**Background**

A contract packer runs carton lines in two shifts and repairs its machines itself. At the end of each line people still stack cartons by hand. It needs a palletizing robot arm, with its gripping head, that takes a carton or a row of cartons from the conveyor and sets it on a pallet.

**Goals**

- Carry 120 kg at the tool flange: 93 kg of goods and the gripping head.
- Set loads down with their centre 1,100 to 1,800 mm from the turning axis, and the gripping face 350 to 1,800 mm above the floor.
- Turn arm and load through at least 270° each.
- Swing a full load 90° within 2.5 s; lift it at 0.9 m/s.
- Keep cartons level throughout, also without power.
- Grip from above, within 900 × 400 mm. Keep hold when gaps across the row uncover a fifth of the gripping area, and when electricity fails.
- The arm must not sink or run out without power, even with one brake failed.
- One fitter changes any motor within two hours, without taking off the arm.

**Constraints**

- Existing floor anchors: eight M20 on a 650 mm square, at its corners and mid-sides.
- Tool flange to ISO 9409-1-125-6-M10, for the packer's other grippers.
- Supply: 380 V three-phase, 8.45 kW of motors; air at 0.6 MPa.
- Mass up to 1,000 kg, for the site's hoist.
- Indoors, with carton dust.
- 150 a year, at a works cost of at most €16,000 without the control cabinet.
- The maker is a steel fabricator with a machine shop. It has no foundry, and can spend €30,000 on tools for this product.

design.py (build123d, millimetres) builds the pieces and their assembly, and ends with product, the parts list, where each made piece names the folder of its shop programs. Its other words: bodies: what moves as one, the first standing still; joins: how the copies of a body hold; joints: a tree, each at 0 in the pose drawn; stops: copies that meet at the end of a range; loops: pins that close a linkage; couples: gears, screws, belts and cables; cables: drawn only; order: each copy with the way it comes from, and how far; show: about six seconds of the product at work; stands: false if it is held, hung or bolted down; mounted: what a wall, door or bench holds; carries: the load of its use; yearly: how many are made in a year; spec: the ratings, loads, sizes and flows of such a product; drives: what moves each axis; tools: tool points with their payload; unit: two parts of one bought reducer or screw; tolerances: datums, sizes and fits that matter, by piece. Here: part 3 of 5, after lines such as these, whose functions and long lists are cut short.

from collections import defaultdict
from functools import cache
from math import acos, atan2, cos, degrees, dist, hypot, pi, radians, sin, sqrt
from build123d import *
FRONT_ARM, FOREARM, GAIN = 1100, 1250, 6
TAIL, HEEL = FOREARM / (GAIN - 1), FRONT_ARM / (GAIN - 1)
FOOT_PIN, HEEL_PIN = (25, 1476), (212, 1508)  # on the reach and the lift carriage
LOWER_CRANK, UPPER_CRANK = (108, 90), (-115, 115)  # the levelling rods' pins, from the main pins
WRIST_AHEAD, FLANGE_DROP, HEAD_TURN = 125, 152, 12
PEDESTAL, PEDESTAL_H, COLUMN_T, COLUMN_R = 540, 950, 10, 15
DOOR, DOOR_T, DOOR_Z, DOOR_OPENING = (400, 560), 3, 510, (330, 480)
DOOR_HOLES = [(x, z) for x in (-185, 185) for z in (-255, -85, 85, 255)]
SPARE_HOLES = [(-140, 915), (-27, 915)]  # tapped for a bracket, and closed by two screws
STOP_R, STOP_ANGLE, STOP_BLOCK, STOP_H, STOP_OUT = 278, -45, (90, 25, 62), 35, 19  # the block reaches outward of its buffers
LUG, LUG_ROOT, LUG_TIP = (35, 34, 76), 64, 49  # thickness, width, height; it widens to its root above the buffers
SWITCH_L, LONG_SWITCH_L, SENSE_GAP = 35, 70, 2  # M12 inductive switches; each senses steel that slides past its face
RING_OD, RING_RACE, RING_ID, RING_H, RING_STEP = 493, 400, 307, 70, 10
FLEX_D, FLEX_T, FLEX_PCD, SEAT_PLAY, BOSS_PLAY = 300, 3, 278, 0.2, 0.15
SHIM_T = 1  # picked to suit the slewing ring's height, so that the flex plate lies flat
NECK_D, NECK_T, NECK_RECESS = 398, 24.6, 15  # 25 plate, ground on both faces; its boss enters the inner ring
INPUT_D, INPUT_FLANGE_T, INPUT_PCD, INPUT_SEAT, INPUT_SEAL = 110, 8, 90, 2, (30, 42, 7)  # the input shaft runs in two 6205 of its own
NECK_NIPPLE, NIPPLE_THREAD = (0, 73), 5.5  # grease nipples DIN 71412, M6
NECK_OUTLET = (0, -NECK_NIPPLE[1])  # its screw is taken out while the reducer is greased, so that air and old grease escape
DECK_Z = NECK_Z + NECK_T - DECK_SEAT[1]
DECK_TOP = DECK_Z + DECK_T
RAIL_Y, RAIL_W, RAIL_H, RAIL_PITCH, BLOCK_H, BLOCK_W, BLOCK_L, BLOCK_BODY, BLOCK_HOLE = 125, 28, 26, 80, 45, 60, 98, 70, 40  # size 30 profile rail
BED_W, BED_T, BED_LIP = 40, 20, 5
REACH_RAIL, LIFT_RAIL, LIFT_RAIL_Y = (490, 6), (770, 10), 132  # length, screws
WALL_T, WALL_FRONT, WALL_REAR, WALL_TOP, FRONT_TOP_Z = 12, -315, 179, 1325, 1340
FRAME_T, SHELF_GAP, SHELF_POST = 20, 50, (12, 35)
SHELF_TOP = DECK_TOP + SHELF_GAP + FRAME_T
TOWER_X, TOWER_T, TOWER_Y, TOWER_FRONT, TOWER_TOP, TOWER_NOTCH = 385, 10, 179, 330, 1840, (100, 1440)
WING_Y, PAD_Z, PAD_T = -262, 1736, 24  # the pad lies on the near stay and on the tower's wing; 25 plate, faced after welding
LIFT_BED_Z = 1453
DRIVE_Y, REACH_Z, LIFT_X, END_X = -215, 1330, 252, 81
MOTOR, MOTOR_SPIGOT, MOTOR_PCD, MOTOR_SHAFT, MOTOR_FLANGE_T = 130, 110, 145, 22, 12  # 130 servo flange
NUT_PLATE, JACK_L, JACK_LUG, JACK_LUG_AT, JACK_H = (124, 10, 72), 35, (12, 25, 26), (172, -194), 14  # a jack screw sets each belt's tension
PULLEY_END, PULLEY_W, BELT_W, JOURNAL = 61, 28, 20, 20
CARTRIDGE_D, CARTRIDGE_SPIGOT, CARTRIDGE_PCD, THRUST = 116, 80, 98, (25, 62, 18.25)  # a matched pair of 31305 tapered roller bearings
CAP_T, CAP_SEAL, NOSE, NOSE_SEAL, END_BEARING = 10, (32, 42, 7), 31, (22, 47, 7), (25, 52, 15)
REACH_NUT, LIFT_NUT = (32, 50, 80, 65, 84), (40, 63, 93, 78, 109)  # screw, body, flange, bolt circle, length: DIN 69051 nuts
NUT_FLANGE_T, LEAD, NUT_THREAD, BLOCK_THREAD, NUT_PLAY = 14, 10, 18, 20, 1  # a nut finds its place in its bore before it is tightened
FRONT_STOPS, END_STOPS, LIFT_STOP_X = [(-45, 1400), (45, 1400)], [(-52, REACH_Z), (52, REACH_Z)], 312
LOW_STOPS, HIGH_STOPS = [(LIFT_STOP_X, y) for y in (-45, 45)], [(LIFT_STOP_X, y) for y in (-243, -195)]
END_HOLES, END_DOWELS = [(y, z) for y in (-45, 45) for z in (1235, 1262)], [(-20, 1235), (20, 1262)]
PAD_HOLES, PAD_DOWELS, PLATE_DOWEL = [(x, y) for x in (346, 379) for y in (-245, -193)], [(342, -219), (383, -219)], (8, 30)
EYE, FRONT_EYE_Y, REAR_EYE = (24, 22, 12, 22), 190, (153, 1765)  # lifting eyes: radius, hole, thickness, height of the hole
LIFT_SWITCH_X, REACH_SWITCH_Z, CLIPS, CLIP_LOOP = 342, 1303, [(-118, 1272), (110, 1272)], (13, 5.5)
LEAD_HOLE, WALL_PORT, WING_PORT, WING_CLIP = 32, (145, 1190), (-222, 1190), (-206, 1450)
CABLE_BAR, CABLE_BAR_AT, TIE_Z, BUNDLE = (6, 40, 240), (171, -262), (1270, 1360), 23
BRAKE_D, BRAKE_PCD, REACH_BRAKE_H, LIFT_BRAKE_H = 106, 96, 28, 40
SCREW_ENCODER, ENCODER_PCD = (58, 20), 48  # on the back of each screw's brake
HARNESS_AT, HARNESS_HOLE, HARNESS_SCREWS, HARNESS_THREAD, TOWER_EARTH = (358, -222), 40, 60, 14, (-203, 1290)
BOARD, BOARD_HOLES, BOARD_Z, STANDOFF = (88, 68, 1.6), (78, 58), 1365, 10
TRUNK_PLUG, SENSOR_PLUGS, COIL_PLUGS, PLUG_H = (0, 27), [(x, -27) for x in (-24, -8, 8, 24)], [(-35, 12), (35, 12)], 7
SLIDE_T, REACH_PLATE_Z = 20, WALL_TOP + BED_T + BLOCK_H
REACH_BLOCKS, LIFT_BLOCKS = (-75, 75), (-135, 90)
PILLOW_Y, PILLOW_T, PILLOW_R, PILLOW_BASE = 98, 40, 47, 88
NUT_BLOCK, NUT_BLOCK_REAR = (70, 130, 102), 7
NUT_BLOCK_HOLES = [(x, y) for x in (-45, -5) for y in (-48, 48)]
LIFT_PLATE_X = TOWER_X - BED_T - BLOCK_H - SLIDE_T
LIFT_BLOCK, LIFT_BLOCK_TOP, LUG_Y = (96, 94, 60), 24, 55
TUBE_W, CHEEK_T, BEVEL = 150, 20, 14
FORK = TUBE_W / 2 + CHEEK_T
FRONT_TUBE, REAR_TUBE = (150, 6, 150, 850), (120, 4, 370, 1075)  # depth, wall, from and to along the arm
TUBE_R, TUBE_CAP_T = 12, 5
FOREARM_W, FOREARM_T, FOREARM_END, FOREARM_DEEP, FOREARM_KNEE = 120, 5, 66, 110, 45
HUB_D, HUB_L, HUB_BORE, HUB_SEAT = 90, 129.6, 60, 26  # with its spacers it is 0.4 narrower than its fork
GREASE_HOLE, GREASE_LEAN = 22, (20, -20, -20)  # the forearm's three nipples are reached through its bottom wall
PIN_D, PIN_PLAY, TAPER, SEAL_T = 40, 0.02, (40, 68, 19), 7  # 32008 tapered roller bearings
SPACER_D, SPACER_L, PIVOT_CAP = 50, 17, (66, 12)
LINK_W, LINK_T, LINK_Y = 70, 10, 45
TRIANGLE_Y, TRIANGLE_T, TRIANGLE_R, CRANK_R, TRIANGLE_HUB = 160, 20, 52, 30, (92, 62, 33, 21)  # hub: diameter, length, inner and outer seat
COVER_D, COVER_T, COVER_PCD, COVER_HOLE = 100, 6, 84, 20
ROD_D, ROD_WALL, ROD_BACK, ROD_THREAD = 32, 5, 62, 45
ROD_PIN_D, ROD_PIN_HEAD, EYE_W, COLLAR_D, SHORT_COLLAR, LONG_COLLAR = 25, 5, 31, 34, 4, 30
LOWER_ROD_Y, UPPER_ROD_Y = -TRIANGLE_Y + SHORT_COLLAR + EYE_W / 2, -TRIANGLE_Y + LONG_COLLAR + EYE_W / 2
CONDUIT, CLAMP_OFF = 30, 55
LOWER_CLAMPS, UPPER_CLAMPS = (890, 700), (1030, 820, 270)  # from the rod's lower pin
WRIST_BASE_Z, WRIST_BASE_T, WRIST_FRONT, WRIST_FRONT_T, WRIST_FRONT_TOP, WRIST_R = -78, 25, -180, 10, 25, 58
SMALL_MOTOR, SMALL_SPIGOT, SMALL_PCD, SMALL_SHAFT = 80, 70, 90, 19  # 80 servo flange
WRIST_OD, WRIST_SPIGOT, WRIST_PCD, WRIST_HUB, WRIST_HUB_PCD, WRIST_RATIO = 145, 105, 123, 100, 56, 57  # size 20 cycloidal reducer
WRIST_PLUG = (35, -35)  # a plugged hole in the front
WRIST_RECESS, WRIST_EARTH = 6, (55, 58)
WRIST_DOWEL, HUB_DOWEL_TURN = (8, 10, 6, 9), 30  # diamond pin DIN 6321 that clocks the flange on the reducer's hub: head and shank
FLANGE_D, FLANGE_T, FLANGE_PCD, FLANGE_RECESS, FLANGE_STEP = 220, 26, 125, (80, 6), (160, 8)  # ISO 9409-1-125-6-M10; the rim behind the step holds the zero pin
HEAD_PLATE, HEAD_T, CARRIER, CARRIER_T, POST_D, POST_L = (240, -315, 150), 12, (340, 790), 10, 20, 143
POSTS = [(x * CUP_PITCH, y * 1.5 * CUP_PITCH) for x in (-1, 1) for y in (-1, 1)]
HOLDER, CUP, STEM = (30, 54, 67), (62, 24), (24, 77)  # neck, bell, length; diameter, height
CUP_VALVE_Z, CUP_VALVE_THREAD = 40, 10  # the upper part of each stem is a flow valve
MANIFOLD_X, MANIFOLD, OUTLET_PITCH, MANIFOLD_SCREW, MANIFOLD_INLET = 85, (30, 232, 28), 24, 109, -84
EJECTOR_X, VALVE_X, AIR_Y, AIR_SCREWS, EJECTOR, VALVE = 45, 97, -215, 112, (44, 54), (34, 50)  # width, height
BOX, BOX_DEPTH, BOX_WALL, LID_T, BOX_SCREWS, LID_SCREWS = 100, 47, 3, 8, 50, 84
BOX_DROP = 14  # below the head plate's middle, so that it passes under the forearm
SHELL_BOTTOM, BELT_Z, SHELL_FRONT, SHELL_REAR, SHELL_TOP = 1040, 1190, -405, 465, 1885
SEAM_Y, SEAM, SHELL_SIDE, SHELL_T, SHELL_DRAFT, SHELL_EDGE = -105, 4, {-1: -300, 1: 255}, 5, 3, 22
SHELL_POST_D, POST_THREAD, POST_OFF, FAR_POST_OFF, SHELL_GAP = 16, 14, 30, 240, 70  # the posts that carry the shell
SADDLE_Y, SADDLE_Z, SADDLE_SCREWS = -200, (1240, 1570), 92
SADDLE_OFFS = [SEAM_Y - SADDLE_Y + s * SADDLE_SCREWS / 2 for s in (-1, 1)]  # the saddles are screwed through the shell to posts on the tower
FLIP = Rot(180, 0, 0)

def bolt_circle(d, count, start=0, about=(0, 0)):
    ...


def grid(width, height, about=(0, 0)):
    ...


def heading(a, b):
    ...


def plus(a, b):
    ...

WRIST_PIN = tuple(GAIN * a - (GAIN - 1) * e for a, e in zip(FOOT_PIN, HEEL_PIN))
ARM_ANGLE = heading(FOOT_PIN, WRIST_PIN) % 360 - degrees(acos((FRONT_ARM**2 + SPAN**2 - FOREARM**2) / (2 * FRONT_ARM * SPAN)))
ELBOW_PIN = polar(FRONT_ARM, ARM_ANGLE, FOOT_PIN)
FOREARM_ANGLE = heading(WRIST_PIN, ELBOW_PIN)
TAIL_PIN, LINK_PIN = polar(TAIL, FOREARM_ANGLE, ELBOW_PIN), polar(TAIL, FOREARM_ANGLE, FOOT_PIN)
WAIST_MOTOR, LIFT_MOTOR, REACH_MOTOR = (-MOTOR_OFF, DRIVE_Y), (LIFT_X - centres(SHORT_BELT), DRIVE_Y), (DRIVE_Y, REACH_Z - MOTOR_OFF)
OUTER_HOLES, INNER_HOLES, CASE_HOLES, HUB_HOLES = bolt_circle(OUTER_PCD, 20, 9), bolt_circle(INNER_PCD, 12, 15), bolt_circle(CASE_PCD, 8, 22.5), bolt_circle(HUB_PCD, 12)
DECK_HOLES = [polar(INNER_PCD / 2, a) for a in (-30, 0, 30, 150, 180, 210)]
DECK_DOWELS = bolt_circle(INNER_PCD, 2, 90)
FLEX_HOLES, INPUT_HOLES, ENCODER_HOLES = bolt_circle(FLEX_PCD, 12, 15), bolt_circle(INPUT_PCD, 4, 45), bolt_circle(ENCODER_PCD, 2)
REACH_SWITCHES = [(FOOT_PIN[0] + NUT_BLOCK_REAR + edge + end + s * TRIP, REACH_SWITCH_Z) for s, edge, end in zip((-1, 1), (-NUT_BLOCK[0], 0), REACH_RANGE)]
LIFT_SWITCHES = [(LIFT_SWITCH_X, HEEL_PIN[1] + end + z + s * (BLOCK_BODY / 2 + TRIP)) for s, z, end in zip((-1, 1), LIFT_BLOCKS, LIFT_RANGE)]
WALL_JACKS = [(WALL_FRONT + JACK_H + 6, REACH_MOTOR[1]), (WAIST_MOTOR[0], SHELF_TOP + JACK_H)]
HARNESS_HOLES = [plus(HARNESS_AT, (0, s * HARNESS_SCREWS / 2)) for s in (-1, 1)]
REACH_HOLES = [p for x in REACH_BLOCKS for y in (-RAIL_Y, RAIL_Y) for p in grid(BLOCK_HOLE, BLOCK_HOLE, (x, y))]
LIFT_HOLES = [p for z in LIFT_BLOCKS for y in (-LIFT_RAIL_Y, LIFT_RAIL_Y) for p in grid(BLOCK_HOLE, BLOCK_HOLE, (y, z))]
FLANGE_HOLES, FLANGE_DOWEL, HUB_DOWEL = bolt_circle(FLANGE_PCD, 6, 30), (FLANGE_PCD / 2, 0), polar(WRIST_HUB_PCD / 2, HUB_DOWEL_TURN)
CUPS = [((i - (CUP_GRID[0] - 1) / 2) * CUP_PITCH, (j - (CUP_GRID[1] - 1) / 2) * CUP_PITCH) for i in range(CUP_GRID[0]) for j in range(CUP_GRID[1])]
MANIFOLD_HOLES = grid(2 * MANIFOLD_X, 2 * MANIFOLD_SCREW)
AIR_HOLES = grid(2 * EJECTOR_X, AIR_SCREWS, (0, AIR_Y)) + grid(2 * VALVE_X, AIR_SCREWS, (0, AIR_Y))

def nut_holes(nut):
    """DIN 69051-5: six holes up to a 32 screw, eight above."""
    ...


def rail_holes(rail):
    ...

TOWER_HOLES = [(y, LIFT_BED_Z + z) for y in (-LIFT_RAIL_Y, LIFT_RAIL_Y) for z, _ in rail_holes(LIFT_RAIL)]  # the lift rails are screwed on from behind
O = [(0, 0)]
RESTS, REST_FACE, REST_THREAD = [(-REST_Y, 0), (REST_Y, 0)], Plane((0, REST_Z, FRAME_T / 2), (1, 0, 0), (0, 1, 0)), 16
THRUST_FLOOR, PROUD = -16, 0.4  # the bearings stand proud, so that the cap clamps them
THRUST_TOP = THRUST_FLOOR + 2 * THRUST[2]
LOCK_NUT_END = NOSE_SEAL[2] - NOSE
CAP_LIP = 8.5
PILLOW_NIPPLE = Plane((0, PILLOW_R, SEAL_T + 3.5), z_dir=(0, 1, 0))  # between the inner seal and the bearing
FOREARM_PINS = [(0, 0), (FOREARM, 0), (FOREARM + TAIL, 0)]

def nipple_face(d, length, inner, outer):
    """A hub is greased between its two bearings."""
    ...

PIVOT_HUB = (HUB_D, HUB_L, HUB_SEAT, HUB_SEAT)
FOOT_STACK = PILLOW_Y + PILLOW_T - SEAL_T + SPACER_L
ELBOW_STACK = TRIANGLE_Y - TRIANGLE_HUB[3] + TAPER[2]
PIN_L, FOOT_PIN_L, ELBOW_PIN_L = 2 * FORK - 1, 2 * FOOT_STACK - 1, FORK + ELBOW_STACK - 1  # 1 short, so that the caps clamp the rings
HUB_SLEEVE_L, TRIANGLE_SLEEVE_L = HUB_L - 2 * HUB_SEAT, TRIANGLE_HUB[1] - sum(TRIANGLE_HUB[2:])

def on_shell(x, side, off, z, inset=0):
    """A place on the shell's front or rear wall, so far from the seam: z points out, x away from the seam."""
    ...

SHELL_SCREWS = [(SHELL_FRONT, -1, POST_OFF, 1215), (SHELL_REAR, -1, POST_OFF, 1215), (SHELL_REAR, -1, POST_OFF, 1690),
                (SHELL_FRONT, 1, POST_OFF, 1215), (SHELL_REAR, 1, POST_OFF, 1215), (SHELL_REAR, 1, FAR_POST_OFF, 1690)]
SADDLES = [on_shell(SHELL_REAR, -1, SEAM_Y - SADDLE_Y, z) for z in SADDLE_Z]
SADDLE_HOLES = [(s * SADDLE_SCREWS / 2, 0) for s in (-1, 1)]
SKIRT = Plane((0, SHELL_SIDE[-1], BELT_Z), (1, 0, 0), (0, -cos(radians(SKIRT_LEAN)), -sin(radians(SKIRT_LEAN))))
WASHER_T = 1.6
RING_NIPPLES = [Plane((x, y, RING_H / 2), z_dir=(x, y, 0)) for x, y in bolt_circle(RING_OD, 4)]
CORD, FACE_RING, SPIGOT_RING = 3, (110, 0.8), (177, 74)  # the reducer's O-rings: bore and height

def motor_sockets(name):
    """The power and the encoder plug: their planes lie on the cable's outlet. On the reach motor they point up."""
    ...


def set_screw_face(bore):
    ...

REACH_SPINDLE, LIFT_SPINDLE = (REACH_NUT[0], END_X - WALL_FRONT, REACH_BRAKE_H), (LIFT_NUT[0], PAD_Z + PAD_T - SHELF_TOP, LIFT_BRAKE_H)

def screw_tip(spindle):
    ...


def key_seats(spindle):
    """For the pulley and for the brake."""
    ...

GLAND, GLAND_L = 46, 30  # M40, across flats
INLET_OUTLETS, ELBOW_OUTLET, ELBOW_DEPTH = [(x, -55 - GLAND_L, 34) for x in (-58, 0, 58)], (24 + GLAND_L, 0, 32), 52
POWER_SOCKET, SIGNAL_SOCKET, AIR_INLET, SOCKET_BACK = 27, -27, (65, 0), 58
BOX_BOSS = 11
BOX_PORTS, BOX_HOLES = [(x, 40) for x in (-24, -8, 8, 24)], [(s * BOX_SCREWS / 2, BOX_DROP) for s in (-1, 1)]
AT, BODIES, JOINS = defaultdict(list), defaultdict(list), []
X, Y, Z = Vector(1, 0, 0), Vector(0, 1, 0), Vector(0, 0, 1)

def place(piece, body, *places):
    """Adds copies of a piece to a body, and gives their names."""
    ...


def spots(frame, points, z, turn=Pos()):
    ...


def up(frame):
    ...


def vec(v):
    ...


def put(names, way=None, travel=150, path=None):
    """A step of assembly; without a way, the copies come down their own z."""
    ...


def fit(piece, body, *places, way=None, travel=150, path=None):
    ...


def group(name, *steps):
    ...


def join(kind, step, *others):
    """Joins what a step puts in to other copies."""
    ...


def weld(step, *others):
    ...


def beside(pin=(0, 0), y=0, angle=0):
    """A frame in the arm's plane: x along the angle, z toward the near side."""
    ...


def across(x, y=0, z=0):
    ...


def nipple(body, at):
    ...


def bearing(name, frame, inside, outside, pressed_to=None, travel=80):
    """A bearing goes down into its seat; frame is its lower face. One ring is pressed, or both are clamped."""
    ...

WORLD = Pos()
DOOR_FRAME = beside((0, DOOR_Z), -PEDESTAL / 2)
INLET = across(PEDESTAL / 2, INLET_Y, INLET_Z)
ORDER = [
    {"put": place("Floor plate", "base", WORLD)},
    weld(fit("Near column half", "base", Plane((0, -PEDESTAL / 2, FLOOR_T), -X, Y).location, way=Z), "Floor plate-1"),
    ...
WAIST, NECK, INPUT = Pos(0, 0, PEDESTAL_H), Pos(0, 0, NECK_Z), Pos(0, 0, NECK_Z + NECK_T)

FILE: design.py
ORDER += [
    group("waist reducer",
          put(place("Waist reducer shaft", "base", WAIST) + place("Waist reducer case", "turret", WAIST) + place("Waist reducer input", "waist input", WAIST * Rot(0, 0, 180))),
          fit("Reducer shaft O-ring", "base", WAIST * Pos(0, 0, FACE_RING[1]), way=-Z, travel=20),
          fit("Reducer case O-ring", "turret", WAIST * Pos(0, 0, SPIGOT_RING[1])),
          fit("Flex plate", "base", WAIST * Pos(0, 0, -FLEX_T), way=-Z),
          fit("Reducer shaft screw", "base", *spots(WAIST, HUB_HOLES, -FLEX_T, FLIP), travel=60)),
    put(["@waist reducer"], Z),
    fit("Flex plate screw", "base", *spots(WAIST, FLEX_HOLES, 0)),
    put(place("Slewing ring outer", "base", WAIST) + place("Slewing ring inner", "turret", WAIST), travel=250),
    fit("Slewing ring screw", "base", *spots(WAIST, OUTER_HOLES, RING_H - RING_STEP)),
    *(nipple("base", WAIST * face.location) for face in RING_NIPPLES),
    fit("Reducer shim", "turret", NECK * Pos(0, 0, -SHIM_T)),
    group("neck",
          fit("Neck plate", "turret", NECK),
          join("press", fit("Input seal", "turret", NECK * Pos(0, 0, NECK_RECESS), travel=30), "Neck plate-1"),
          *(join("press", fit(name, "turret", INPUT * Pos(*at, 0), travel=30), "Neck plate-1") for name, at in zip(("Deck dowel", "Diamond deck dowel"), DECK_DOWELS))),
    put(["@neck"], Z),
    fit("Neck screw", "turret", *spots(NECK, INNER_HOLES + CASE_HOLES, NECK_T - 13)),
    *(bearing("End bearing", INPUT * Pos(0, 0, k * END_BEARING[2] - INPUT_SEAT), "waist input", "turret", "Waist reducer input-1") for k in range(2)),
    fit("Input housing", "turret", INPUT),
    fit("Input housing screw, thread lock", "turret", *spots(INPUT, INPUT_HOLES, INPUT_FLANGE_T)),
    nipple("turret", INPUT * Pos(*NECK_NIPPLE, 0)),
    fit("Grease outlet screw, thread sealant", "turret", INPUT * Pos(*NECK_OUTLET, 0), travel=30),
]

# Turret frame
WALLS = [beside(y=y + WALL_T / 2) for y in (-RAIL_Y, RAIL_Y)]
REACH_BEDS = [Pos((WALL_FRONT + WALL_REAR) / 2, s * RAIL_Y, WALL_TOP) * Rot(0, 0, 90 - 90 * s) for s in (-1, 1)]
LIFT_BEDS = [Plane((TOWER_X, s * LIFT_RAIL_Y, LIFT_BED_Z), Z * s, -X).location for s in (-1, 1)]
FRONT_FACE, SHELF, END_FACE = across(WALL_FRONT - FRAME_T), Pos(0, 0, SHELF_TOP - FRAME_T), across(END_X)
POST_PLACES = [on_shell(*screw, SHELL_T).location * Rot(0, 0, 180) for screw in SHELL_SCREWS]
SADDLE_POSTS = [[on_shell(SHELL_REAR, -1, off, z, SHELL_T).location * Rot(0, 0, 180) for z in SADDLE_Z] for off in SADDLE_OFFS]
BEHIND = TOWER_X + TOWER_T
TOWER_BACK = across(BEHIND)
FRONT_EYES = [across(WALL_FRONT - (FRAME_T + EYE[2]) / 2, s * FRONT_EYE_Y, FRONT_TOP_Z) for s in (-1, 1)]
REAR_EYES = [beside((BEHIND, REAR_EYE[1]), s * REAR_EYE[0] + EYE[2] / 2, -90) for s in (-1, 1)]
ORDER += [
    group("turret frame",
          # The tower is welded first, and its rail seats are milled before the side walls stand in front of them
          fit("Deck", "turret", Pos(0, 0, DECK_Z)),
          weld(fit("Tower plate", "turret", across(TOWER_X), way=X), "Deck-1"),
          weld(fit("Lift rail bed", "turret", *LIFT_BEDS), "Tower plate-1"),
          weld(fit("Near stay", "turret", beside(y=WALL_T - TOWER_Y), way=-Y), "Deck-1", "Tower plate-1"),
          weld(fit("Far stay", "turret", beside(y=TOWER_Y), way=Y), "Deck-1", "Tower plate-1"),
          weld(fit("Tower pad", "turret", Pos(0, 0, PAD_Z)), "Near stay-1", "Tower plate-1"),
          weld(fit("Stop lug", "turret", across(-STOP_R - LUG[0] / 2, 0, DECK_Z - LUG[2]), way=-Z), "Deck-1"),
          weld(fit("Side wall", "turret", *WALLS, way=Z, travel=300), "Deck-1"),  # beside the far stay, the far one is ground to a bevel and welded through from inside
          weld(fit("Cross plate", "turret", across(END_X - FRAME_T), way=Z, travel=250), "Side wall-1", "Side wall-2"),
          *(weld(fit("Reach rail bed", "turret", at), f"Side wall-{k + 1}") for k, at in enumerate(REACH_BEDS)),
          weld(fit("Front plate", "turret", FRONT_FACE, way=-X), "Side wall-1", "Side wall-2"),
          weld(fit("Shelf post", "turret", *spots(WORLD, [(-145, -250), (8, -250), (385, -235)], DECK_TOP), way=-Y), "Deck-1"),
          weld(fit("Motor shelf", "turret", SHELF, way=-Y, travel=200), "Side wall-1", "Near stay-1", "Tower plate-1", "Shelf post-1", "Shelf post-2", "Shelf post-3"),
          weld(fit("Jack lug", "turret", Pos(*JACK_LUG_AT, SHELF_TOP)), "Motor shelf-1"),
          weld(fit("Cable bar", "turret", Pos(*CABLE_BAR_AT, SHELF_TOP)), "Motor shelf-1"),
          weld(fit("Lifting eye", "turret", *FRONT_EYES, way=Z), "Front plate-1"),
          weld(fit("Lifting eye", "turret", *REAR_EYES, way=X), "Tower plate-1"),
          *(weld(fit("Shell post" if screw[2] == POST_OFF else "Short shell post", "turret", at), "Front plate-1" if screw[0] < 0 else "Tower plate-1") for screw, at in zip(SHELL_SCREWS, POST_PLACES)),
          *(weld(fit(name, "turret", *places), "Tower plate-1") for name, places in zip(("Inner saddle post", "Outer saddle post"), SADDLE_POSTS))),
    put(["@turret frame"], Z),
    fit("Deck screw", "turret", *spots(WORLD, DECK_HOLES, DECK_TOP), travel=60),
]

# Rails, blocks, buffers, switches and jack screws
REACH, LIFT = Pos(FOOT_PIN[0], 0, REACH_PLATE_Z), Plane((LIFT_PLATE_X + SLIDE_T, 0, HEEL_PIN[1]), -Y, -X).location
WALL_CLIPS, WING_CLIP_AT = spots(beside(y=RAIL_Y + WALL_T / 2), CLIPS, 0, FLIP), TOWER_BACK * Pos(*WING_CLIP, 0) * Rot(0, 0, -90)

ORDER += [
    fit("Reach rail", "turret", *(bed * Pos(0, 0, BED_T) for bed in REACH_BEDS), travel=60),
    fit("Rail screw", "turret", *(at for bed in REACH_BEDS for at in spots(bed, rail_holes(REACH_RAIL), BED_T + RAIL_H - 12)), travel=60),
    fit("Lift rail", "turret", *(bed * Pos(0, 0, BED_T) for bed in LIFT_BEDS), path=[-X * 10, Z * LIFT_RAIL[0]]),
    fit("Lift rail screw", "turret", *spots(TOWER_BACK, TOWER_HOLES, 0), travel=60),
    *(fit("Rail block", "reach carriage", *spots(REACH, [(x, -RAIL_Y), (x, RAIL_Y)], -BLOCK_H), way=-X, travel=550) for x in REACH_BLOCKS[::-1]),
    *(fit("Rail block", "lift carriage", *spots(LIFT, [(-LIFT_RAIL_Y, z), (LIFT_RAIL_Y, z)], -BLOCK_H, Rot(0, 0, 90)), way=Z, travel=550) for z in LIFT_BLOCKS),
    fit("Slide buffer", "turret", *spots(FRONT_FACE, FRONT_STOPS, FRAME_T), travel=40),
    fit("Slide buffer", "turret", *spots(WORLD, LOW_STOPS, DECK_TOP), travel=40),
    fit("Limit switch", "turret", *spots(beside(y=LIFT_RAIL_Y + BLOCK_W / 2 + SENSE_GAP), LIFT_SWITCHES, 0), way=Y, travel=50),
    fit("Switch nut", "turret", *spots(beside(y=TOWER_Y), LIFT_SWITCHES, 0, FLIP), travel=50),
    fit("Long limit switch", "turret", *spots(beside(y=NUT_BLOCK[1] / 2 + SENSE_GAP), REACH_SWITCHES, 0), way=Y, travel=100),
    fit("Switch nut", "turret", *spots(beside(y=RAIL_Y - WALL_T / 2), REACH_SWITCHES, 0), travel=60),
    *(fit(name, "turret", *(at * Pos(0, 0, z) for at in places), travel=25) for places in (WALL_CLIPS, [WING_CLIP_AT]) for name, z in (("Cable clip", 0), ("Clip screw", 1.5))),
    fit("Jack screw, locking patch", "turret", *spots(beside(y=DRIVE_Y + MOTOR / 2 + JACK_L), WALL_JACKS, 0, FLIP), path=[Y * 130, Z * 300]),
    fit("Jack screw, locking patch", "turret", across(LIFT_MOTOR[0] + MOTOR / 2 + JACK_L, JACK_LUG_AT[1], SHELF_TOP + JACK_H), travel=50),
]


def fixed_bearing(frame, body):
    """The cartridge at a screw's driven end, with its pair of tapered roller bearings face to face."""
    steps = [fit("Bearing cartridge", "turret", frame, travel=60)]
    steps += [bearing("Screw bearing", frame * Pos(0, 0, THRUST_TOP - k * THRUST[2]), body, "turret", travel=60) for k in (2, 1)]
    cap = fit("Cartridge cap", "turret", frame * Pos(0, 0, THRUST_TOP))
    lip = join("press", fit("Cap seal", "turret", frame * Pos(0, 0, THRUST_TOP + CAP_LIP) * FLIP, travel=20), *cap["put"])
    return steps + [group(f"{body} cap", cap, lip), put([f"@{body} cap"], up(frame), 60), fit("Cartridge screw", "turret", *spots(frame, bolt_circle(CARTRIDGE_PCD, 6), THRUST_TOP + CAP_T), travel=60)]


def driven_end(body, shaft, spindle, cartridge, path):
    """Lock nut, seal, key and pulley."""
    return [fit("Screw lock nut", body, shaft * Pos(0, 0, THRUST_FLOOR) * FLIP, travel=50),
            join("press", fit("Nose seal", "turret", shaft * Pos(0, 0, LOCK_NUT_END) * FLIP, travel=45), cartridge),
            keyed(body, shaft, key_seats(spindle)[0]), *pulley_on("Screw pulley", body, shaft, JOURNAL, path)]


def braked_end(name, screws, body, shaft, spindle, frame):
    """The brake holds the screw itself, and the encoder on its back tells the cabinet when the screw no longer follows its motor."""
    height = spindle[2]
    return [keyed(body, shaft, key_seats(spindle)[1]),
            put(place(name, "turret", frame) + place(f"{name} disc", body, shaft * Pos(0, 0, spindle[1] + FRAME_T)), travel=60),
            fit(screws, "turret", *spots(frame, bolt_circle(BRAKE_PCD, 3, 60), height), travel=70),
            fit("Encoder magnet, thread lock", body, shaft * Pos(0, 0, screw_tip(spindle)), travel=30),
            fit("Screw encoder", "turret", frame * Pos(0, 0, height), travel=30),
            fit("Encoder screw", "turret", *spots(frame, ENCODER_HOLES, height + SCREW_ENCODER[1]), travel=40)]


def dowelled(frame, points, seat_piece):
    """The holes are reamed through both plates, once the screw runs true."""
    return join("press", fit("Plate dowel", "turret", *spots(frame, points, -PLATE_DOWEL[1] / 2), travel=50), seat_piece)


def keyed(body, shaft, z):
    return join("press", fit("Parallel key", body, shaft * Pos(0, 0, z), way=shaft.x_axis.direction, travel=30), f"{body.capitalize()}-1")


def pulley_on(name, body, frame, bore, path):
    at = frame * Pos(0, 0, -PULLEY_END)
    return [fit(name, body, at, path=path), fit("Pulley set screw, thread lock", body, at * set_screw_face(bore).location, travel=60)]


def drive(name, frame, belt_name, driven):
    """The belt is laid on the driven pulley, and the motor's pulley enters it with the motor slid in; the jack screw tensions it."""
    body, toward = f"{name.lower()} motor", (driven.inverse() * frame).position
    motor = put(place(f"{name} motor", "turret", frame) + place(f"{name} motor shaft", body, frame))
    return [
        {"put": place(belt_name, "turret", driven * Pos(0, 0, (PULLEY_W - BELT_W) / 2 - PULLEY_END) * Rot(0, 0, heading((0, 0), (toward.X, toward.Y)))), "in_place": "wound"},
        fit("Nut plate", "turret", frame * Pos(0, 0, -FRAME_T - NUT_PLATE[1]), way=-Y),
        group(body, motor, *pulley_on("Motor pulley", body, frame, MOTOR_SHAFT, [-up(frame) * 60])),
        put([f"@{body}"], path=[up(frame) * 28, -Y * 8, up(frame) * 42, -Y * 200]),
        fit("Motor bolt", "turret", *spots(frame, bolt_circle(MOTOR_PCD, 4, 45), MOTOR_FLANGE_T), travel=260),
    ]


# The waist's pulley, while the way from above is open, and the reach screw
REACH_AXIS, REACH_MOTOR_AT = across(WALL_FRONT, 0, REACH_Z), across(WALL_FRONT, *REACH_MOTOR)
REACH_SHAFT, REACH_BRAKE = REACH_AXIS * Rot(0, 0, 90), across(END_X + FRAME_T, 0, REACH_Z) * Rot(0, 0, 90)
NUT_BLOCK_AT = Plane((FOOT_PIN[0] + NUT_BLOCK_REAR, 0, REACH_Z), -Y, -X).location
REACH_NUT_AT = NUT_BLOCK_AT * Pos(0, 0, NUT_BLOCK[0])
WAIST_AXIS, WAIST_MOTOR_AT = Pos(0, 0, SHELF_TOP), Pos(*WAIST_MOTOR, SHELF_TOP)
ORDER += [
    *pulley_on("Screw pulley", "waist input", WAIST_AXIS * Rot(0, 0, 180), JOURNAL, [Z * 35, -X * 20, Z * 300]),
    *fixed_bearing(REACH_AXIS, "reach screw"),
    group("reach spindle",
          put(place("Reach screw", "reach screw", REACH_SHAFT) + place("Reach nut", "reach carriage", REACH_NUT_AT)),
          fit("Reach nut block", "reach carriage", NUT_BLOCK_AT, way=X),
          fit("Nut screw, thread lock", "reach carriage", *spots(REACH_NUT_AT, nut_holes(REACH_NUT), NUT_FLANGE_T), travel=40)),
    put(["@reach spindle"], path=[X * 100, Z * 200]),
    *driven_end("reach screw", REACH_SHAFT, REACH_SPINDLE, "Bearing cartridge-1", [-X * 60]),
    group("end support",
          fit("End plate", "turret", END_FACE),
          bearing("End bearing", across(END_X, 0, REACH_Z), "reach screw", "turret", "Reach screw-1"),
          fit("Slide buffer", "turret", *spots(END_FACE, END_STOPS, 0, FLIP))),
    put(["@end support"], path=[X * 80, Z * 250]),
    fit("End plate screw", "turret", *spots(END_FACE, END_HOLES, FRAME_T), travel=60),
    dowelled(END_FACE, END_DOWELS, "Cross plate-1"),
    *braked_end("Reach brake", "Reach brake screw", "reach screw", REACH_SHAFT, REACH_SPINDLE, REACH_BRAKE),
]


def pivot_hub(body, frame, angle, **way):
    """Its grease hole lies at this angle in the frame."""
    return fit("Pivot hub", body, frame * Rot(0, 0, angle) * Pos(0, 0, -HUB_L / 2), **way)


def hub_bearings(frame, pin_body, hub_body, hub_name):
    """Two tapered roller bearings back to back, with the sleeve between them, each with its seal and spacer; and the hub's grease nipple."""
    steps, floor = [], HUB_SLEEVE_L / 2
    grease = AT["Pivot hub"][int(hub_name.rpartition("-")[2]) - 1] * nipple_face(*PIVOT_HUB).location
    for end in (frame, frame * FLIP):
        if steps:
            steps += [fit("Hub sleeve", pin_body, end * Pos(0, 0, -floor), travel=110)]
        steps += [bearing("Pivot bearing", end * Pos(0, 0, floor), pin_body, hub_body, hub_name),
                  join("press", fit("Pivot seal", hub_body, end * Pos(0, 0, floor + TAPER[2]), travel=40), hub_name),
                  fit("Pivot spacer", pin_body, end * Pos(0, 0, floor + TAPER[2]), travel=40)]
    return steps + [nipple(hub_body, grease)]


def capped(frame, body, *ends):
    """A cap and its screw on each end of a pin."""
    ends = [frame * Pos(0, 0, z) * (FLIP if z < 0 else Pos()) for z in ends]
    return [step for end in ends for step in (fit("Pivot cap", body, end, travel=30), fit("Pivot screw, thread lock", body, end * Pos(0, 0, PIVOT_CAP[1]), travel=45))]


def pinned(frame, body):
    return [fit("Pivot pin", body, frame * Pos(0, 0, -PIN_L / 2), way=Y, travel=250), *capped(frame, body, FORK, -FORK)]


# Lift carriage and screw
LIFT_AXIS, LIFT_MOTOR_AT = Pos(LIFT_X, DRIVE_Y, SHELF_TOP), Pos(*LIFT_MOTOR, SHELF_TOP)
LIFT_SHAFT = LIFT_AXIS * Rot(0, 0, -90)
LIFT_NUT_AT = Pos(LIFT_X, DRIVE_Y, HEEL_PIN[1] + LIFT_BLOCK_TOP)
BRAKE_PLATE, LIFT_BRAKE = Pos(0, 0, PAD_Z + PAD_T), Pos(LIFT_X, DRIVE_Y, PAD_Z + PAD_T + FRAME_T)
HEEL_AT = beside(HEEL_PIN)
ORDER += [
    *fixed_bearing(LIFT_AXIS, "lift screw"),
    group("lift slide",
          fit("Lift plate", "lift carriage", LIFT),
          weld(fit("Heel lug", "lift carriage", *spots(HEEL_AT, O, LUG_Y - CHEEK_T), *spots(HEEL_AT, O, -LUG_Y), way=-X), "Lift plate-1"),
          weld(pivot_hub("lift carriage", HEEL_AT, 90, way=-X), "Heel lug-1", "Heel lug-2"),
          weld(fit("Lift nut block", "lift carriage", LIFT_NUT_AT * Pos(0, 0, -LIFT_BLOCK[2]), way=-X), "Lift plate-1"),
          *hub_bearings(HEEL_AT, "rear arm", "lift carriage", "Pivot hub-1")),
    put(["@lift slide"], path=[-X * 10, Z * 550]),
    fit("Block screw, thread lock", "lift carriage", *spots(LIFT, LIFT_HOLES, SLIDE_T - 9), travel=40),
    put(place("Lift screw", "lift screw", LIFT_SHAFT) + place("Lift nut", "lift carriage", LIFT_NUT_AT), travel=780),
    fit("Nut screw, thread lock", "lift carriage", *spots(LIFT_NUT_AT, nut_holes(LIFT_NUT), NUT_FLANGE_T)),
    *driven_end("lift screw", LIFT_SHAFT, LIFT_SPINDLE, "Bearing cartridge-2", [-Z * 38, -Y * 200]),
    group("top support",
          fit("Brake plate", "turret", BRAKE_PLATE),
          bearing("End bearing", LIFT_BRAKE * Pos(0, 0, -FRAME_T), "lift screw", "turret", "Lift screw-1"),
          fit("Slide buffer", "turret", *spots(BRAKE_PLATE, HIGH_STOPS, 0, FLIP))),
    put(["@top support"], Z),
    fit("Brake plate screw", "turret", *spots(BRAKE_PLATE, PAD_HOLES, FRAME_T)),
    dowelled(BRAKE_PLATE, PAD_DOWELS, "Tower pad-1"),
    *braked_end("Screw brake", "Brake screw", "lift screw", LIFT_SHAFT, LIFT_SPINDLE, LIFT_BRAKE),
]

# Motors, reach carriage and wiring
FOOT = beside(FOOT_PIN)
PILLOWS = [FOOT * turn * Pos(0, 0, PILLOW_Y) for turn in (Pos(), Rot(0, 180, 0))]
TURRET_EARTH = TOWER_BACK * Pos(*TOWER_EARTH, 0) * Rot(0, 0, -90)
HARNESS, TURRET_BOARD = Pos(*HARNESS_AT, DECK_Z) * FLIP, across(BEHIND, 0, BOARD_Z)
ORDER += [
    *drive("Reach", REACH_MOTOR_AT, "Long belt", REACH_AXIS), *drive("Waist", WAIST_MOTOR_AT, "Long belt", WAIST_AXIS), *drive("Lift", LIFT_MOTOR_AT, "Short belt", LIFT_AXIS),
    group("reach slide",
          fit("Reach plate", "reach carriage", REACH),
          weld(fit("Pillow block", "reach carriage", *PILLOWS, way=Z), "Reach plate-1"),
          weld(fit("Rod ear", "reach carriage", beside(FOOT_PIN, -TRIANGLE_Y), way=Z), "Reach plate-1"),
          *(join("press", fit("Pillow seal", "reach carriage", at * Pos(0, 0, SEAL_T) * FLIP, travel=20), f"Pillow block-{k + 1}") for k, at in enumerate(PILLOWS)),
          *(nipple("reach carriage", at * PILLOW_NIPPLE.location) for at in PILLOWS)),
    put(["@reach slide"], Z),
    fit("Block screw, thread lock", "reach carriage", *spots(REACH, REACH_HOLES, SLIDE_T - 9)),
    fit("Nut block screw, thread lock", "reach carriage", *spots(REACH, NUT_BLOCK_HOLES, SLIDE_T - 11)),
    fit("Slide buffer", "turret", *spots(FRONT_FACE * REST_FACE.location, RESTS, 0), travel=40),
    join("press", fit("Shelf grommet", "turret", Pos(*HARNESS_AT, SHELF_TOP), travel=40), "Motor shelf-1"),
    join("press", fit("Lead grommet", "turret", beside(WALL_PORT, WALL_T / 2 - RAIL_Y) * FLIP, travel=30), "Side wall-1"),
    join("press", fit("Lead grommet", "turret", TOWER_BACK * Pos(*WING_PORT, 0), travel=30), "Tower plate-1"),
    join("tie", {"put": place("Cable tie", "turret", *(Pos(*CABLE_BAR_AT, z) for z in TIE_Z)), "in_place": "tied"}, "Cable bar-1"),
    fit("Turret connector", "turret", HARNESS),
    fit("Connector screw, thread lock", "turret", *spots(WORLD, HARNESS_HOLES, DECK_Z - 4, FLIP)),
    fit("Earth lug", "turret", TURRET_EARTH, travel=30),
    fit("Earth screw", "turret", TURRET_EARTH * Pos(0, 0, 1), travel=30),
    fit("Board standoff", "turret", *spots(TURRET_BOARD, grid(*BOARD_HOLES), 0)),
    fit("Signal board", "turret", TURRET_BOARD * Pos(0, 0, STANDOFF)),
    fit("Board screw", "turret", *spots(TURRET_BOARD, grid(*BOARD_HOLES), STANDOFF + BOARD[2])),
]


# Links
def arm(name, frame, length, tube, foot, top):
    """A box tube, closed at both ends, with a fork of two cheeks on each."""
    body, along = f"{name.lower()} arm", frame.x_axis.direction
    axis = frame * Plane((0, 0, 0), Y, X).location
    steps = [fit(f"{name} tube", body, axis * Pos(0, 0, tube[2]))]
    steps += [weld(fit(f"{name} tube cap", body, axis * Pos(0, 0, z), way=along * way), f"{name} tube-1") for z, way in ((tube[2] - TUBE_CAP_T, -1), (tube[3], 1))]
    for cheek_name, end in ((foot, frame), (top, frame * Pos(length, 0, 0) * Rot(0, 0, 180))):
        steps += [weld(fit(cheek_name, body, end * turn * Pos(0, 0, TUBE_W / 2)), f"{name} tube-1") for turn in (Pos(), FLIP)]
    return group(body, *steps)


FRONT, REAR, FORE, LINK = beside(FOOT_PIN, 0, ARM_ANGLE), beside(HEEL_PIN, 0, ARM_ANGLE), beside(WRIST_PIN, 0, FOREARM_ANGLE), beside(FOOT_PIN, 0, FOREARM_ANGLE)
ELBOW, TAIL_AT, LINK_AT, WRIST = beside(ELBOW_PIN), beside(TAIL_PIN), beside(LINK_PIN), beside(WRIST_PIN)
ALONG_ARM, BEHIND_ARM, ALONG_FOREARM = FRONT.x_axis.direction, -FRONT.y_axis.direction, FORE.x_axis.direction
ORDER += [
    group("short link",
          pivot_hub("short link", FOOT, 90 + FOREARM_ANGLE),
          weld(fit("Link plate", "short link", LINK * Pos(0, 0, LINK_Y - LINK_T), LINK * Pos(0, 0, -LINK_Y), way=ALONG_FOREARM), "Pivot hub-2"),
          weld(pivot_hub("short link", LINK_AT, 90 + FOREARM_ANGLE, way=ALONG_FOREARM), "Link plate-1", "Link plate-2"),
          *hub_bearings(FOOT, "front arm", "short link", "Pivot hub-2"), *hub_bearings(LINK_AT, "rear arm", "short link", "Pivot hub-3")),
    arm("Front", FRONT, FRONT_ARM, FRONT_TUBE, "Foot cheek", "Elbow cheek"),
    arm("Rear", REAR, FRONT_ARM + HEEL, REAR_TUBE, "Heel cheek", "Tail cheek"),
    put(["@rear arm"], ALONG_ARM, 600),
    *pinned(HEEL_AT, "rear arm"),
    put(["@short link"], path=[-X * 150, ALONG_ARM * 400]),
    fit("Pivot pin", "rear arm", LINK_AT * Pos(0, 0, -PIN_L / 2), way=Y, travel=250),
    *capped(LINK_AT, "rear arm", -FORK),
    put(["@front arm"], ALONG_ARM, 300),
    fit("Foot pin", "front arm", FOOT * Pos(0, 0, -FOOT_PIN_L / 2), way=Y, travel=350),
]
for k, pillow in enumerate(PILLOWS):
    floor = pillow * Pos(0, 0, PILLOW_T - HUB_SEAT)
    ORDER += [
        fit("Pillow spacer", "front arm", floor * FLIP, way=up(floor), travel=60),
        bearing("Pivot bearing", floor, "front arm", "reach carriage", f"Pillow block-{k + 1}", travel=45),
        join("press", fit("Pivot seal", "reach carriage", floor * Pos(0, 0, TAPER[2]), travel=25), f"Pillow block-{k + 1}"),
        fit("Pivot spacer", "front arm", floor * Pos(0, 0, TAPER[2]), travel=25),
    ]
TRIANGLE_HUB_AT, TRIANGLE = ELBOW * Pos(0, 0, TRIANGLE_Y - TRIANGLE_HUB[1]) * Rot(0, 0, 180), ELBOW * Pos(0, 0, TRIANGLE_Y)
ORDER += [
    *capped(FOOT, "front arm", FOOT_STACK, -FOOT_STACK),
    group("forearm",
          fit("Forearm side", "forearm", FORE * Pos(0, 0, -FOREARM_W / 2)),
          weld(fit("Forearm top", "forearm", FORE, way=-Y), "Forearm side-1"),
          weld(fit("Forearm bottom", "forearm", FORE, way=-Y), "Forearm side-1", "Forearm top-1"),
          weld(fit("Forearm side", "forearm", FORE * Pos(0, 0, FOREARM_W / 2 - FOREARM_T)), "Forearm top-1", "Forearm bottom-1"),
          *(weld(pivot_hub("forearm", FORE * Pos(*at, 0), lean - 90), "Forearm side-1", "Forearm side-2") for at, lean in zip(FOREARM_PINS, GREASE_LEAN)),
          *hub_bearings(WRIST, "wrist", "forearm", "Pivot hub-4"), *hub_bearings(ELBOW, "front arm", "forearm", "Pivot hub-5"), *hub_bearings(TAIL_AT, "rear arm", "forearm", "Pivot hub-6")),
    put(["@forearm"], ALONG_ARM, 400),
    *pinned(TAIL_AT, "rear arm"),
    fit("Elbow pin", "front arm", ELBOW * Pos(0, 0, 0.5 - FORK), way=Y, travel=300),
    fit("Pivot spacer", "front arm", ELBOW * Pos(0, 0, FORK)),
    group("triangle",
          fit("Triangle", "triangle", TRIANGLE),
          weld(fit("Triangle hub", "triangle", TRIANGLE_HUB_AT, way=Y), "Triangle-1"),
          bearing("Pivot bearing", TRIANGLE_HUB_AT * Pos(0, 0, TRIANGLE_HUB[2]) * FLIP, "front arm", "triangle", "Triangle hub-1"),
          join("press", fit("Pivot seal", "triangle", TRIANGLE_HUB_AT * Pos(0, 0, SEAL_T + 1) * FLIP), "Triangle hub-1"),
          fit("Triangle sleeve", "front arm", TRIANGLE_HUB_AT * Pos(0, 0, TRIANGLE_HUB[2])),
          bearing("Pivot bearing", TRIANGLE * Pos(0, 0, -TRIANGLE_HUB[3]), "front arm", "triangle", "Triangle hub-1"),
          nipple("triangle", TRIANGLE_HUB_AT * nipple_face(*TRIANGLE_HUB).location)),
    put(["@triangle"], -Y),
    *capped(ELBOW, "front arm", ELBOW_STACK, -FORK),
    fit("Triangle cover", "triangle", TRIANGLE * Pos(0, 0, TRIANGLE_T)),
    fit("Cover screw", "triangle", *spots(TRIANGLE, bolt_circle(COVER_PCD, 8, 22.5), TRIANGLE_T + COVER_T)),
    join("press", fit("Cover plug", "triangle", TRIANGLE * Pos(0, 0, TRIANGLE_T + COVER_T), travel=20), "Triangle cover-1"),
]

# Wrist
WRIST_X = WRIST_PIN[0] - WRIST_AHEAD
WRIST_BASE = Pos(WRIST_X, 0, WRIST_PIN[1] + WRIST_BASE_Z)
WRIST_MOTOR_AT, HEAD = WRIST_BASE * Pos(0, 0, WRIST_BASE_T), Pos(WRIST_X, 0, WRIST_PIN[1] - FLANGE_DROP) * Rot(0, 0, HEAD_TURN)
WRIST_FACE, WRIST_LUG = across(WRIST_PIN[0] + WRIST_FRONT, 0, WRIST_PIN[1]), WRIST_MOTOR_AT * Pos(*WRIST_EARTH, 0) * Rot(0, 0, 180)
ORDER += [
    group("wrist",
          fit("Wrist base", "wrist", WRIST_BASE),
          weld(fit("Wrist front", "wrist", WRIST_FACE, way=Z), "Wrist base-1"),
          *(weld(fit("Wrist side", "wrist", WRIST * Pos(0, 0, z), way=way), "Wrist base-1", "Wrist front-1") for z, way in ((TUBE_W / 2, -Y), (-FORK, Y))),
          put(place("Wrist reducer case", "wrist", WRIST_BASE) + place("Wrist reducer hub", "head", WRIST_BASE * Rot(0, 0, HEAD_TURN)) + place("Wrist reducer input", "wrist motor", WRIST_BASE), -Z),
          fit("Wrist reducer screw", "wrist", *spots(WRIST_BASE, bolt_circle(WRIST_PCD, 8, 22.5), -32, FLIP)),
          fit("Earth lug", "wrist", WRIST_LUG, travel=250),
          fit("Earth screw", "wrist", WRIST_LUG * Pos(0, 0, 1), travel=250),
          join("press", fit("Wrist dowel", "head", HEAD * Pos(*HUB_DOWEL, FLANGE_T - 3) * Rot(0, 0, HUB_DOWEL_TURN + 90) * FLIP, way=-Z, travel=50), "Wrist reducer hub-1"),
          fit("Tool flange", "head", HEAD, way=-Z),
          fit("Flange screw, thread lock", "head", *spots(HEAD, bolt_circle(WRIST_HUB_PCD, 6), 15, FLIP))),
    put(["@wrist"], -X, 300),
    *pinned(WRIST, "wrist"),
    join("press", fit("Cover plug", "wrist", WRIST_FACE * Pos(*WRIST_PLUG, 0) * FLIP, travel=20), "Wrist front-1"),
]


# Levelling rods
def levelling_rod(name, eyes, holders, clamps, clamp_turn):
    """A tube with its conduit clips and a rod end locked in each end."""
    body, axis = f"{name.lower()} rod", eyes[0] * Plane((0, 0, 0), Y, X).location
    steps = [fit(f"{name} rod", body, axis * Pos(0, 0, ROD_BACK))]
    steps += [join("clamp", fit("Rod clamp", body, axis * Pos(0, 0, s) * Rot(0, 0, clamp_turn), travel=FOREARM - s), f"{name} rod-1") for s in sorted(clamps)]
    for eye, holder, kind in zip(eyes, holders, ("Rod", "Fine rod")):
        steps += [fit(f"{kind} lock nut", body, eye * Plane((ROD_BACK, 0, 0), Y, -X).location), put(place(f"{kind} end", body, eye) + place(f"{kind} end ring", holder, eye), -eye.x_axis.direction)]
    return steps


def rod_eyes(start, span, angle, y):
    frame = beside(start, y, angle)
    return [frame, frame * Pos(span, 0, 0) * Rot(0, 0, 180)]


def washer_and_screw(body, at):
    return [fit("Rod washer", body, at, travel=20), fit("Rod screw, thread lock", body, at * Pos(0, 0, 5), travel=40)]


LOWER_START, UPPER_START = plus(FOOT_PIN, LOWER_CRANK), plus(WRIST_PIN, UPPER_CRANK)
LOWER_EYES, UPPER_EYES = rod_eyes(LOWER_START, FRONT_ARM, ARM_ANGLE, LOWER_ROD_Y), rod_eyes(UPPER_START, FOREARM, FOREARM_ANGLE, UPPER_ROD_Y)
LOWER_HOLDERS, EYE_FACE, OVER_FOREARM = ["reach carriage", "triangle"], Pos(0, 0, EYE_W / 2), FORE.y_axis.direction
ORDER += [
    group("lower rod",
          *levelling_rod("Lower", LOWER_EYES, LOWER_HOLDERS, LOWER_CLAMPS, 90),
          *(fit("Rod pin", holder, eye * EYE_FACE.inverse(), way=Y) for eye, holder in zip(LOWER_EYES, LOWER_HOLDERS)),
          *(fit("Rod spacer", holder, eye * EYE_FACE * Pos(0, 0, SHORT_COLLAR) * FLIP, way=-Y) for eye, holder in zip(LOWER_EYES, LOWER_HOLDERS))),
    put(["@lower rod"], path=[Y * 21, BEHIND_ARM * 140, ALONG_ARM * 500]),
    fit("Pivot cap", "rear arm", LINK_AT * Pos(0, 0, FORK), path=[-Y * 3, BEHIND_ARM * 120]),
    fit("Pivot screw, thread lock", "rear arm", LINK_AT * Pos(0, 0, FORK + PIVOT_CAP[1]), travel=45),
    *(step for eye, holder in zip(LOWER_EYES, LOWER_HOLDERS) for step in washer_and_screw(holder, eye * EYE_FACE * Pos(0, 0, SHORT_COLLAR + TRIANGLE_T))),
    group("upper rod", *levelling_rod("Upper", UPPER_EYES, ["wrist", "triangle"], UPPER_CLAMPS, 0)),
    put(["@upper rod"], OVER_FOREARM, 300),
    fit("Rod spacer", "wrist", UPPER_EYES[0] * EYE_FACE.inverse() * FLIP, way=-X),
    fit("Rod pin", "wrist", UPPER_EYES[0] * Pos(0, 0, -EYE_W / 2 - SHORT_COLLAR - CHEEK_T), path=[Y * 60, Z * 150]),
    *washer_and_screw("wrist", UPPER_EYES[0] * EYE_FACE),
    fit("Long rod spacer", "triangle", UPPER_EYES[1] * EYE_FACE * Pos(0, 0, LONG_COLLAR) * FLIP, way=Z),
    fit("Long rod pin", "triangle", UPPER_EYES[1] * EYE_FACE.inverse(), way=Y, travel=250),
    *washer_and_screw("triangle", UPPER_EYES[1] * EYE_FACE * Pos(0, 0, LONG_COLLAR + TRIANGLE_T)),
    put(place("Wrist motor", "wrist", WRIST_MOTOR_AT) + place("Wrist motor shaft", "wrist motor", WRIST_MOTOR_AT), travel=300),  # after the rod's pin, which passes over its place
    fit("Wrist motor screw", "wrist", *spots(WRIST_MOTOR_AT, bolt_circle(SMALL_PCD, 4, 45), MOTOR_FLANGE_T), travel=250),
]

# Suction head
HEAD_UNDER, CARRIER_TOP = -HEAD_T, -HEAD_T - POST_L
BOX_AT = HEAD * beside((0, -HEAD_T / 2 - BOX_DROP), HEAD_PLATE[1])
MANIFOLDS = spots(HEAD, [(s * MANIFOLD_X, 0) for s in (-1, 1)], HEAD_UNDER)
ORDER += [
    group("head",
          fit("Head plate", "head", HEAD * Pos(0, 0, HEAD_UNDER)),
          join("press", fit("Centring ring", "head", HEAD * Pos(0, 0, HEAD_UNDER)), "Head plate-1"),
          join("press", fit("Head dowel", "head", HEAD * Pos(*FLANGE_DOWEL, HEAD_UNDER)), "Head plate-1"),
          fit("Head post", "head", *spots(HEAD, POSTS, CARRIER_TOP), way=-Z),
          fit("Head screw, thread lock", "head", *spots(HEAD, POSTS, 0)),
          fit("Manifold", "head", *MANIFOLDS, way=-Z, travel=200),
          fit("Manifold screw, thread lock", "head", *spots(HEAD, MANIFOLD_HOLES, HEAD_UNDER - MANIFOLD[2], FLIP), travel=200),
          fit("Vacuum ejector", "head", *spots(HEAD, [(s * EJECTOR_X, AIR_Y) for s in (-1, 1)], 0)),
          fit("Air valve", "head", HEAD * Pos(-VALVE_X, AIR_Y, 0)),
          fit("Blow-off valve", "head", HEAD * Pos(VALVE_X, AIR_Y, 0)),
          fit("Air unit screw", "head", *spots(HEAD, AIR_HOLES, 4)),
          fit("Junction box", "head", BOX_AT),
          fit("Box screw", "head", *spots(BOX_AT, BOX_HOLES, BOX_WALL)),
          fit("Signal board", "head", BOX_AT * Pos(0, 0, BOX_BOSS)),
          fit("Board screw", "head", *spots(BOX_AT, grid(*BOARD_HOLES), BOX_BOSS + BOARD[2])),
          fit("Junction box lid", "head", BOX_AT * Pos(0, 0, BOX_DEPTH)),
          fit("Air unit screw", "head", *spots(BOX_AT, grid(LID_SCREWS, LID_SCREWS), BOX_DEPTH + LID_T - 4))),
    put(["@head"], -Z),
    fit("Head screw, thread lock", "head", *spots(HEAD, FLANGE_HOLES, HEAD_UNDER, FLIP), travel=200),
    group("cups",
          fit("Cup carrier", "head", HEAD * Pos(0, 0, CARRIER_TOP - CARRIER_T)),
          fit("Cup stem", "head", *spots(HEAD, CUPS, CARRIER_TOP)),
          fit("Cup valve", "head", *spots(HEAD, CUPS, CARRIER_TOP + CUP_VALVE_Z), travel=30),
          fit("Cup holder", "head", *spots(HEAD, CUPS, CARRIER_TOP - CARRIER_T), way=-Z),
          *(put(place("Cup nipple", "head", at) + place("Suction cup", "head", at), -Z, 40) for at in spots(HEAD, CUPS, CARRIER_TOP - CARRIER_T - HOLDER[2]))),
    put(["@cups"], -Z),
    fit("Head screw, thread lock", "head", *spots(HEAD, POSTS, CARRIER_TOP - CARRIER_T, FLIP)),
]

# Shells and door
ORDER += [
    group("far cover", fit("Far shell", "turret", WORLD), join("glue", fit("Far edge trim", "turret", WORLD, way=-Y), "Far shell-1")),
    put(["@far cover"], Y, 500),
    group("near cover",
          fit("Near shell", "turret", WORLD),
          join("glue", fit("Near edge trim", "turret", WORLD, way=Y), "Near shell-1"),
          join("glue", fit("Vent screen", "turret", SKIRT.offset(-SHELL_T).location, way=-SKIRT.z_dir, travel=30), "Near shell-1")),
    put(["@near cover"], -Y, 300),
    *(fit(name, "turret", on_shell(*screw, -z).location) for screw in SHELL_SCREWS for name, z in (("Shell washer", 0), ("Shell screw, locking patch", WASHER_T))),
    fit("Conduit saddle", "turret", *(s.location for s in SADDLES)),
    fit("Saddle screw, locking patch", "turret", *(at for s in SADDLES for at in spots(s.location, SADDLE_HOLES, 2))),
    fit("Door", "base", DOOR_FRAME),
    fit("Door screw", "base", *spots(DOOR_FRAME, DOOR_HOLES, DOOR_T)),
    fit("Blanking screw", "base", *spots(beside(y=-PEDESTAL / 2), SPARE_HOLES, 0)),
]

# ---------------------------------------------------------------- cables and hoses

CABLES = []
POWER, ENCODER, SIGNAL, LEAD_D, AIR, TUBE, HYBRID = 12, 8, 9, 4, 12, 8, 28
# The hybrid cable wraps farther round the pedestal than the conduits, so its loop lies beyond theirs
CONDUIT_BIGHT, HYBRID_BIGHT = [(410, 180, 52), (530, 195, 58)], [(385, 260, 60), (455, 385, 50), (575, 390, 50), (635, 265, 65)]


def cable(d, *runs, finish="black rubber"):
    """Each run is a body and its points; a point may come with its direction, and else follows its neighbours."""
    stations = [(body, *(p if isinstance(p, list) else [p, None])) for body, *points in runs for p in points]
    points = [Vector(p) for _, p, _ in stations]
    steps = [(b - a).normalized() for a, b in zip(points, points[1:])]
    ways = [Vector(way) if way else before + after for (*_, way), before, after in zip(stations, steps[:1] + steps, steps + steps[-1:])]
    CABLES.append({"d": d, "finish": finish, "through": [[body, [round(c, 1) for c in p], vec(way.normalized())] for (body, *_), p, way in zip(stations, points, ways)]})


def on(frame, point, way=None):
    """A station given in a piece's frame."""
    at = (frame * Pos(*point)).position
    return [at, (frame * Pos(*point) * Pos(*way)).position - at] if way else at


def coil(start, r):
    """One turn of slack in a line that hangs down."""
    return [[Vector(start) + Vector(r - r * cos(a), -1.7 * a, -r * sin(a)), Vector(sin(a), 0, -cos(a))] for a in (k * pi / 2 for k in range(5))]


def socket_of(frame, name, k):
    plug = frame * motor_sockets(name)[k].location
    return [plug.position - up(plug) * 10, -up(plug)]


def board_plug(board, at, way=-Z):
    return on(board, (*at, BOARD[2] + PLUG_H), way)


def waist_loop(side, bight=CONDUIT_BIGHT):
    """The slack for the waist lies behind the pedestal: 1.95 m from outlet to saddle, of which the waist's far end takes 1.85"""
    lying = [((312, -105, 215), (0, 0.8, 0.6)), ((335, 45, 90), (0, 0.25, 0.97)), *((at, Z) for at in bight), ((570, 75, 125), (0, 0.6, 0.8))]
    rising = [((525, -120, 330), (0, 0.8, 0.6)), ((538, -195, 640), Y)]
    return [(body, *(Vector(at) + Vector(way) * side for at, way in run)) for body, run in (("base", lying), ("turret", rising))]


def terminal(x, y, way=(0, -1, -0.6)):
    """On the back of one of the base connector's sockets."""
    return on(INLET, (x, y, SOCKET_BACK), way)


def trunk(pair, off=0, *start):
    """The way of the near (-1) or far (1) conduit from the base to the last clip, for a line so far off its middle."""
    side = pair * (CONDUIT + 1) / 2 + off
    outlet = on(INLET, INLET_OUTLETS[pair > 0]) + Y * off
    return [
        ("base", *start, *[[outlet + Z * (GLAND_L + 6), -Z]] * bool(start), [outlet, -Z]), *waist_loop(side),
        ("turret", (520, SADDLE_Y + side, 1080),
         *([on(s.location, (-side, 0, CONDUIT / 2 + 1.5)), Z] for s in SADDLES),
         Vector(474, -250, 1685) + Vector(0, 0.7, 0.7) * side, Vector(445, -300, 1712) + Vector(0.3, 0.3, 0.9) * side, Vector(365, -314, 1698) + Vector(0, 0.6, 0.8) * side, Vector(250, -315, 1619) + Vector(-0.2, 0.8, 0.55) * side,
         Vector(95, -317, 1553) + Vector(0, 0.8, 0.6) * side, Vector(-48, -315, 1635) + Vector(0.55, 0.8, 0.25) * side, Vector(-105, -302, 1800) + Vector(0.7, 0.7, 0) * side),
        ("lower rod", on(LOWER_EYES[0], (490, 22 - 0.7 * side, 108 - 0.7 * side)), *([on(LOWER_EYES[0], (s, 0, CLAMP_OFF)) + BEHIND_ARM * side, ALONG_ARM] for s in sorted(LOWER_CLAMPS))),
        ("triangle", Vector(-316, -226, 2505) + BEHIND_ARM * side, Vector(-425, -230, 2612) + Vector(0.55, 0.5, 0.67) * side, Vector(-570, -218, 2656) + Vector(0, 0.7, 0.7) * side,
         Vector(-672, -160, 2602) + Vector(-0.4, 0.9, 0.2) * side),
        ("upper rod", *([on(UPPER_EYES[0], (s, CLAMP_OFF, -side)), -ALONG_FOREARM] for s in UPPER_CLAMPS)),
    ]


# The two corrugated conduits, and what runs in them to the wrist and the head
for pair in (-1, 1):
    cable(CONDUIT, *trunk(pair))
for k, (d, off, row) in enumerate(((POWER, 5.5, POWER_SOCKET), (ENCODER, -4.5, SIGNAL_SOCKET + 14))):
    plug = socket_of(WRIST_MOTOR_AT, "Wrist", k)
    cable(d, *trunk(1, off, terminal(off, row)), ("wrist", plug[0] + Vector(8, -25, 170), plug), finish="grey rubber")
cable(4, *trunk(1, -10.5, terminal(-12, POWER_SOCKET)), ("wrist", on(WRIST_LUG, (45, 70, 330)), on(WRIST_LUG, (48, 0, 150)), on(WRIST_LUG, (46, 0, 28), -Z), on(WRIST_LUG, (24, 0, 3.5), -X)), finish="green-yellow rubber")
VALVE_END, PORT_Z = AIR_SCREWS / 2 - 9, 22
cable(AIR, *trunk(-1, 5, terminal(*AIR_INLET, (-1, 0, -1)), on(INLET, (15, 5, 20), -X), on(INLET, (-35, -5, 24))), ("wrist", (-1040, -85, 1652), (-1102, -15, 1545), (-1128, 30, 1380)),
      ("head", on(HEAD, (-112, 8, 70)), on(HEAD, (-118, -95, 26)), on(HEAD, (-VALVE_X, AIR_Y + VALVE_END, PORT_Z), -Y)))
HEAD_BOARD = BOX_AT * Pos(0, 0, BOX_BOSS)
cable(SIGNAL, *trunk(-1, -6.5, terminal(-65, SIGNAL_SOCKET + 14)), ("wrist", (-972, -200, 1645), (-912, -255, 1530), *coil((-921, -295, 1378), 36), *coil((-925, -320, 1290), 28)),
      ("head", on(BOX_AT, (0, BOX / 2 + 14, 28), -Y), board_plug(HEAD_BOARD, TRUNK_PLUG, (0, -1, -0.6))))

# On the head: air to the blow-off valve, from each valve to both ejectors, vacuum to the manifolds and the cups, and the leads of coils and switches
cable(TUBE, ("head", on(HEAD, (-VALVE_X, AIR_Y, VALVE[1] - 20), Z), on(HEAD, (-50, AIR_Y, EJECTOR[1] + 3), X), on(HEAD, (50, AIR_Y, EJECTOR[1] + 3), X), on(HEAD, (VALVE_X, AIR_Y, VALVE[1] - 20), -Z)))
for s, coil_plug, sensor_plug in zip((-1, 1), COIL_PLUGS, SENSOR_PLUGS[1:]):
    near_end = AIR_Y - VALVE_END
    cable(TUBE, ("head", on(HEAD, (s * VALVE_X, near_end, PORT_Z), -Y), on(HEAD, (s * (VALVE_X + EJECTOR_X) / 2, near_end - 28, PORT_Z), X * -s), on(HEAD, (s * EJECTOR_X, near_end, PORT_Z), Y)))
    cable(TUBE, ("head", *(on(HEAD, (way * (EJECTOR_X - EJECTOR[0] / 2), AIR_Y + s * 25, PORT_Z), X * -s) for way in (s, -s))))
    cable(AIR, ("head", on(HEAD, (s * EJECTOR_X, AIR_Y + VALVE_END, PORT_Z), Y), on(HEAD, (s * 72, -114, 36)), on(HEAD, (s * MANIFOLD_X, MANIFOLD_INLET, 3), -Z)))
    for (x, y), start, plug in ((BOX_PORTS[3 * (s > 0)], (s * VALVE_X, AIR_Y - 36, VALVE[1] - 10), coil_plug), (BOX_PORTS[1 + (s > 0)], (s * EJECTOR_X, AIR_Y - 41, EJECTOR[1] - 10), sensor_plug)):
        cable(LEAD_D, ("head", on(HEAD, start, -Y), on(BOX_AT, (x, y, -8), Z), on(BOX_AT, (x, y, 26), Z), on(BOX_AT, ((x + plug[0]) / 2, (y + plug[1]) / 2, 42)), board_plug(HEAD_BOARD, plug)))
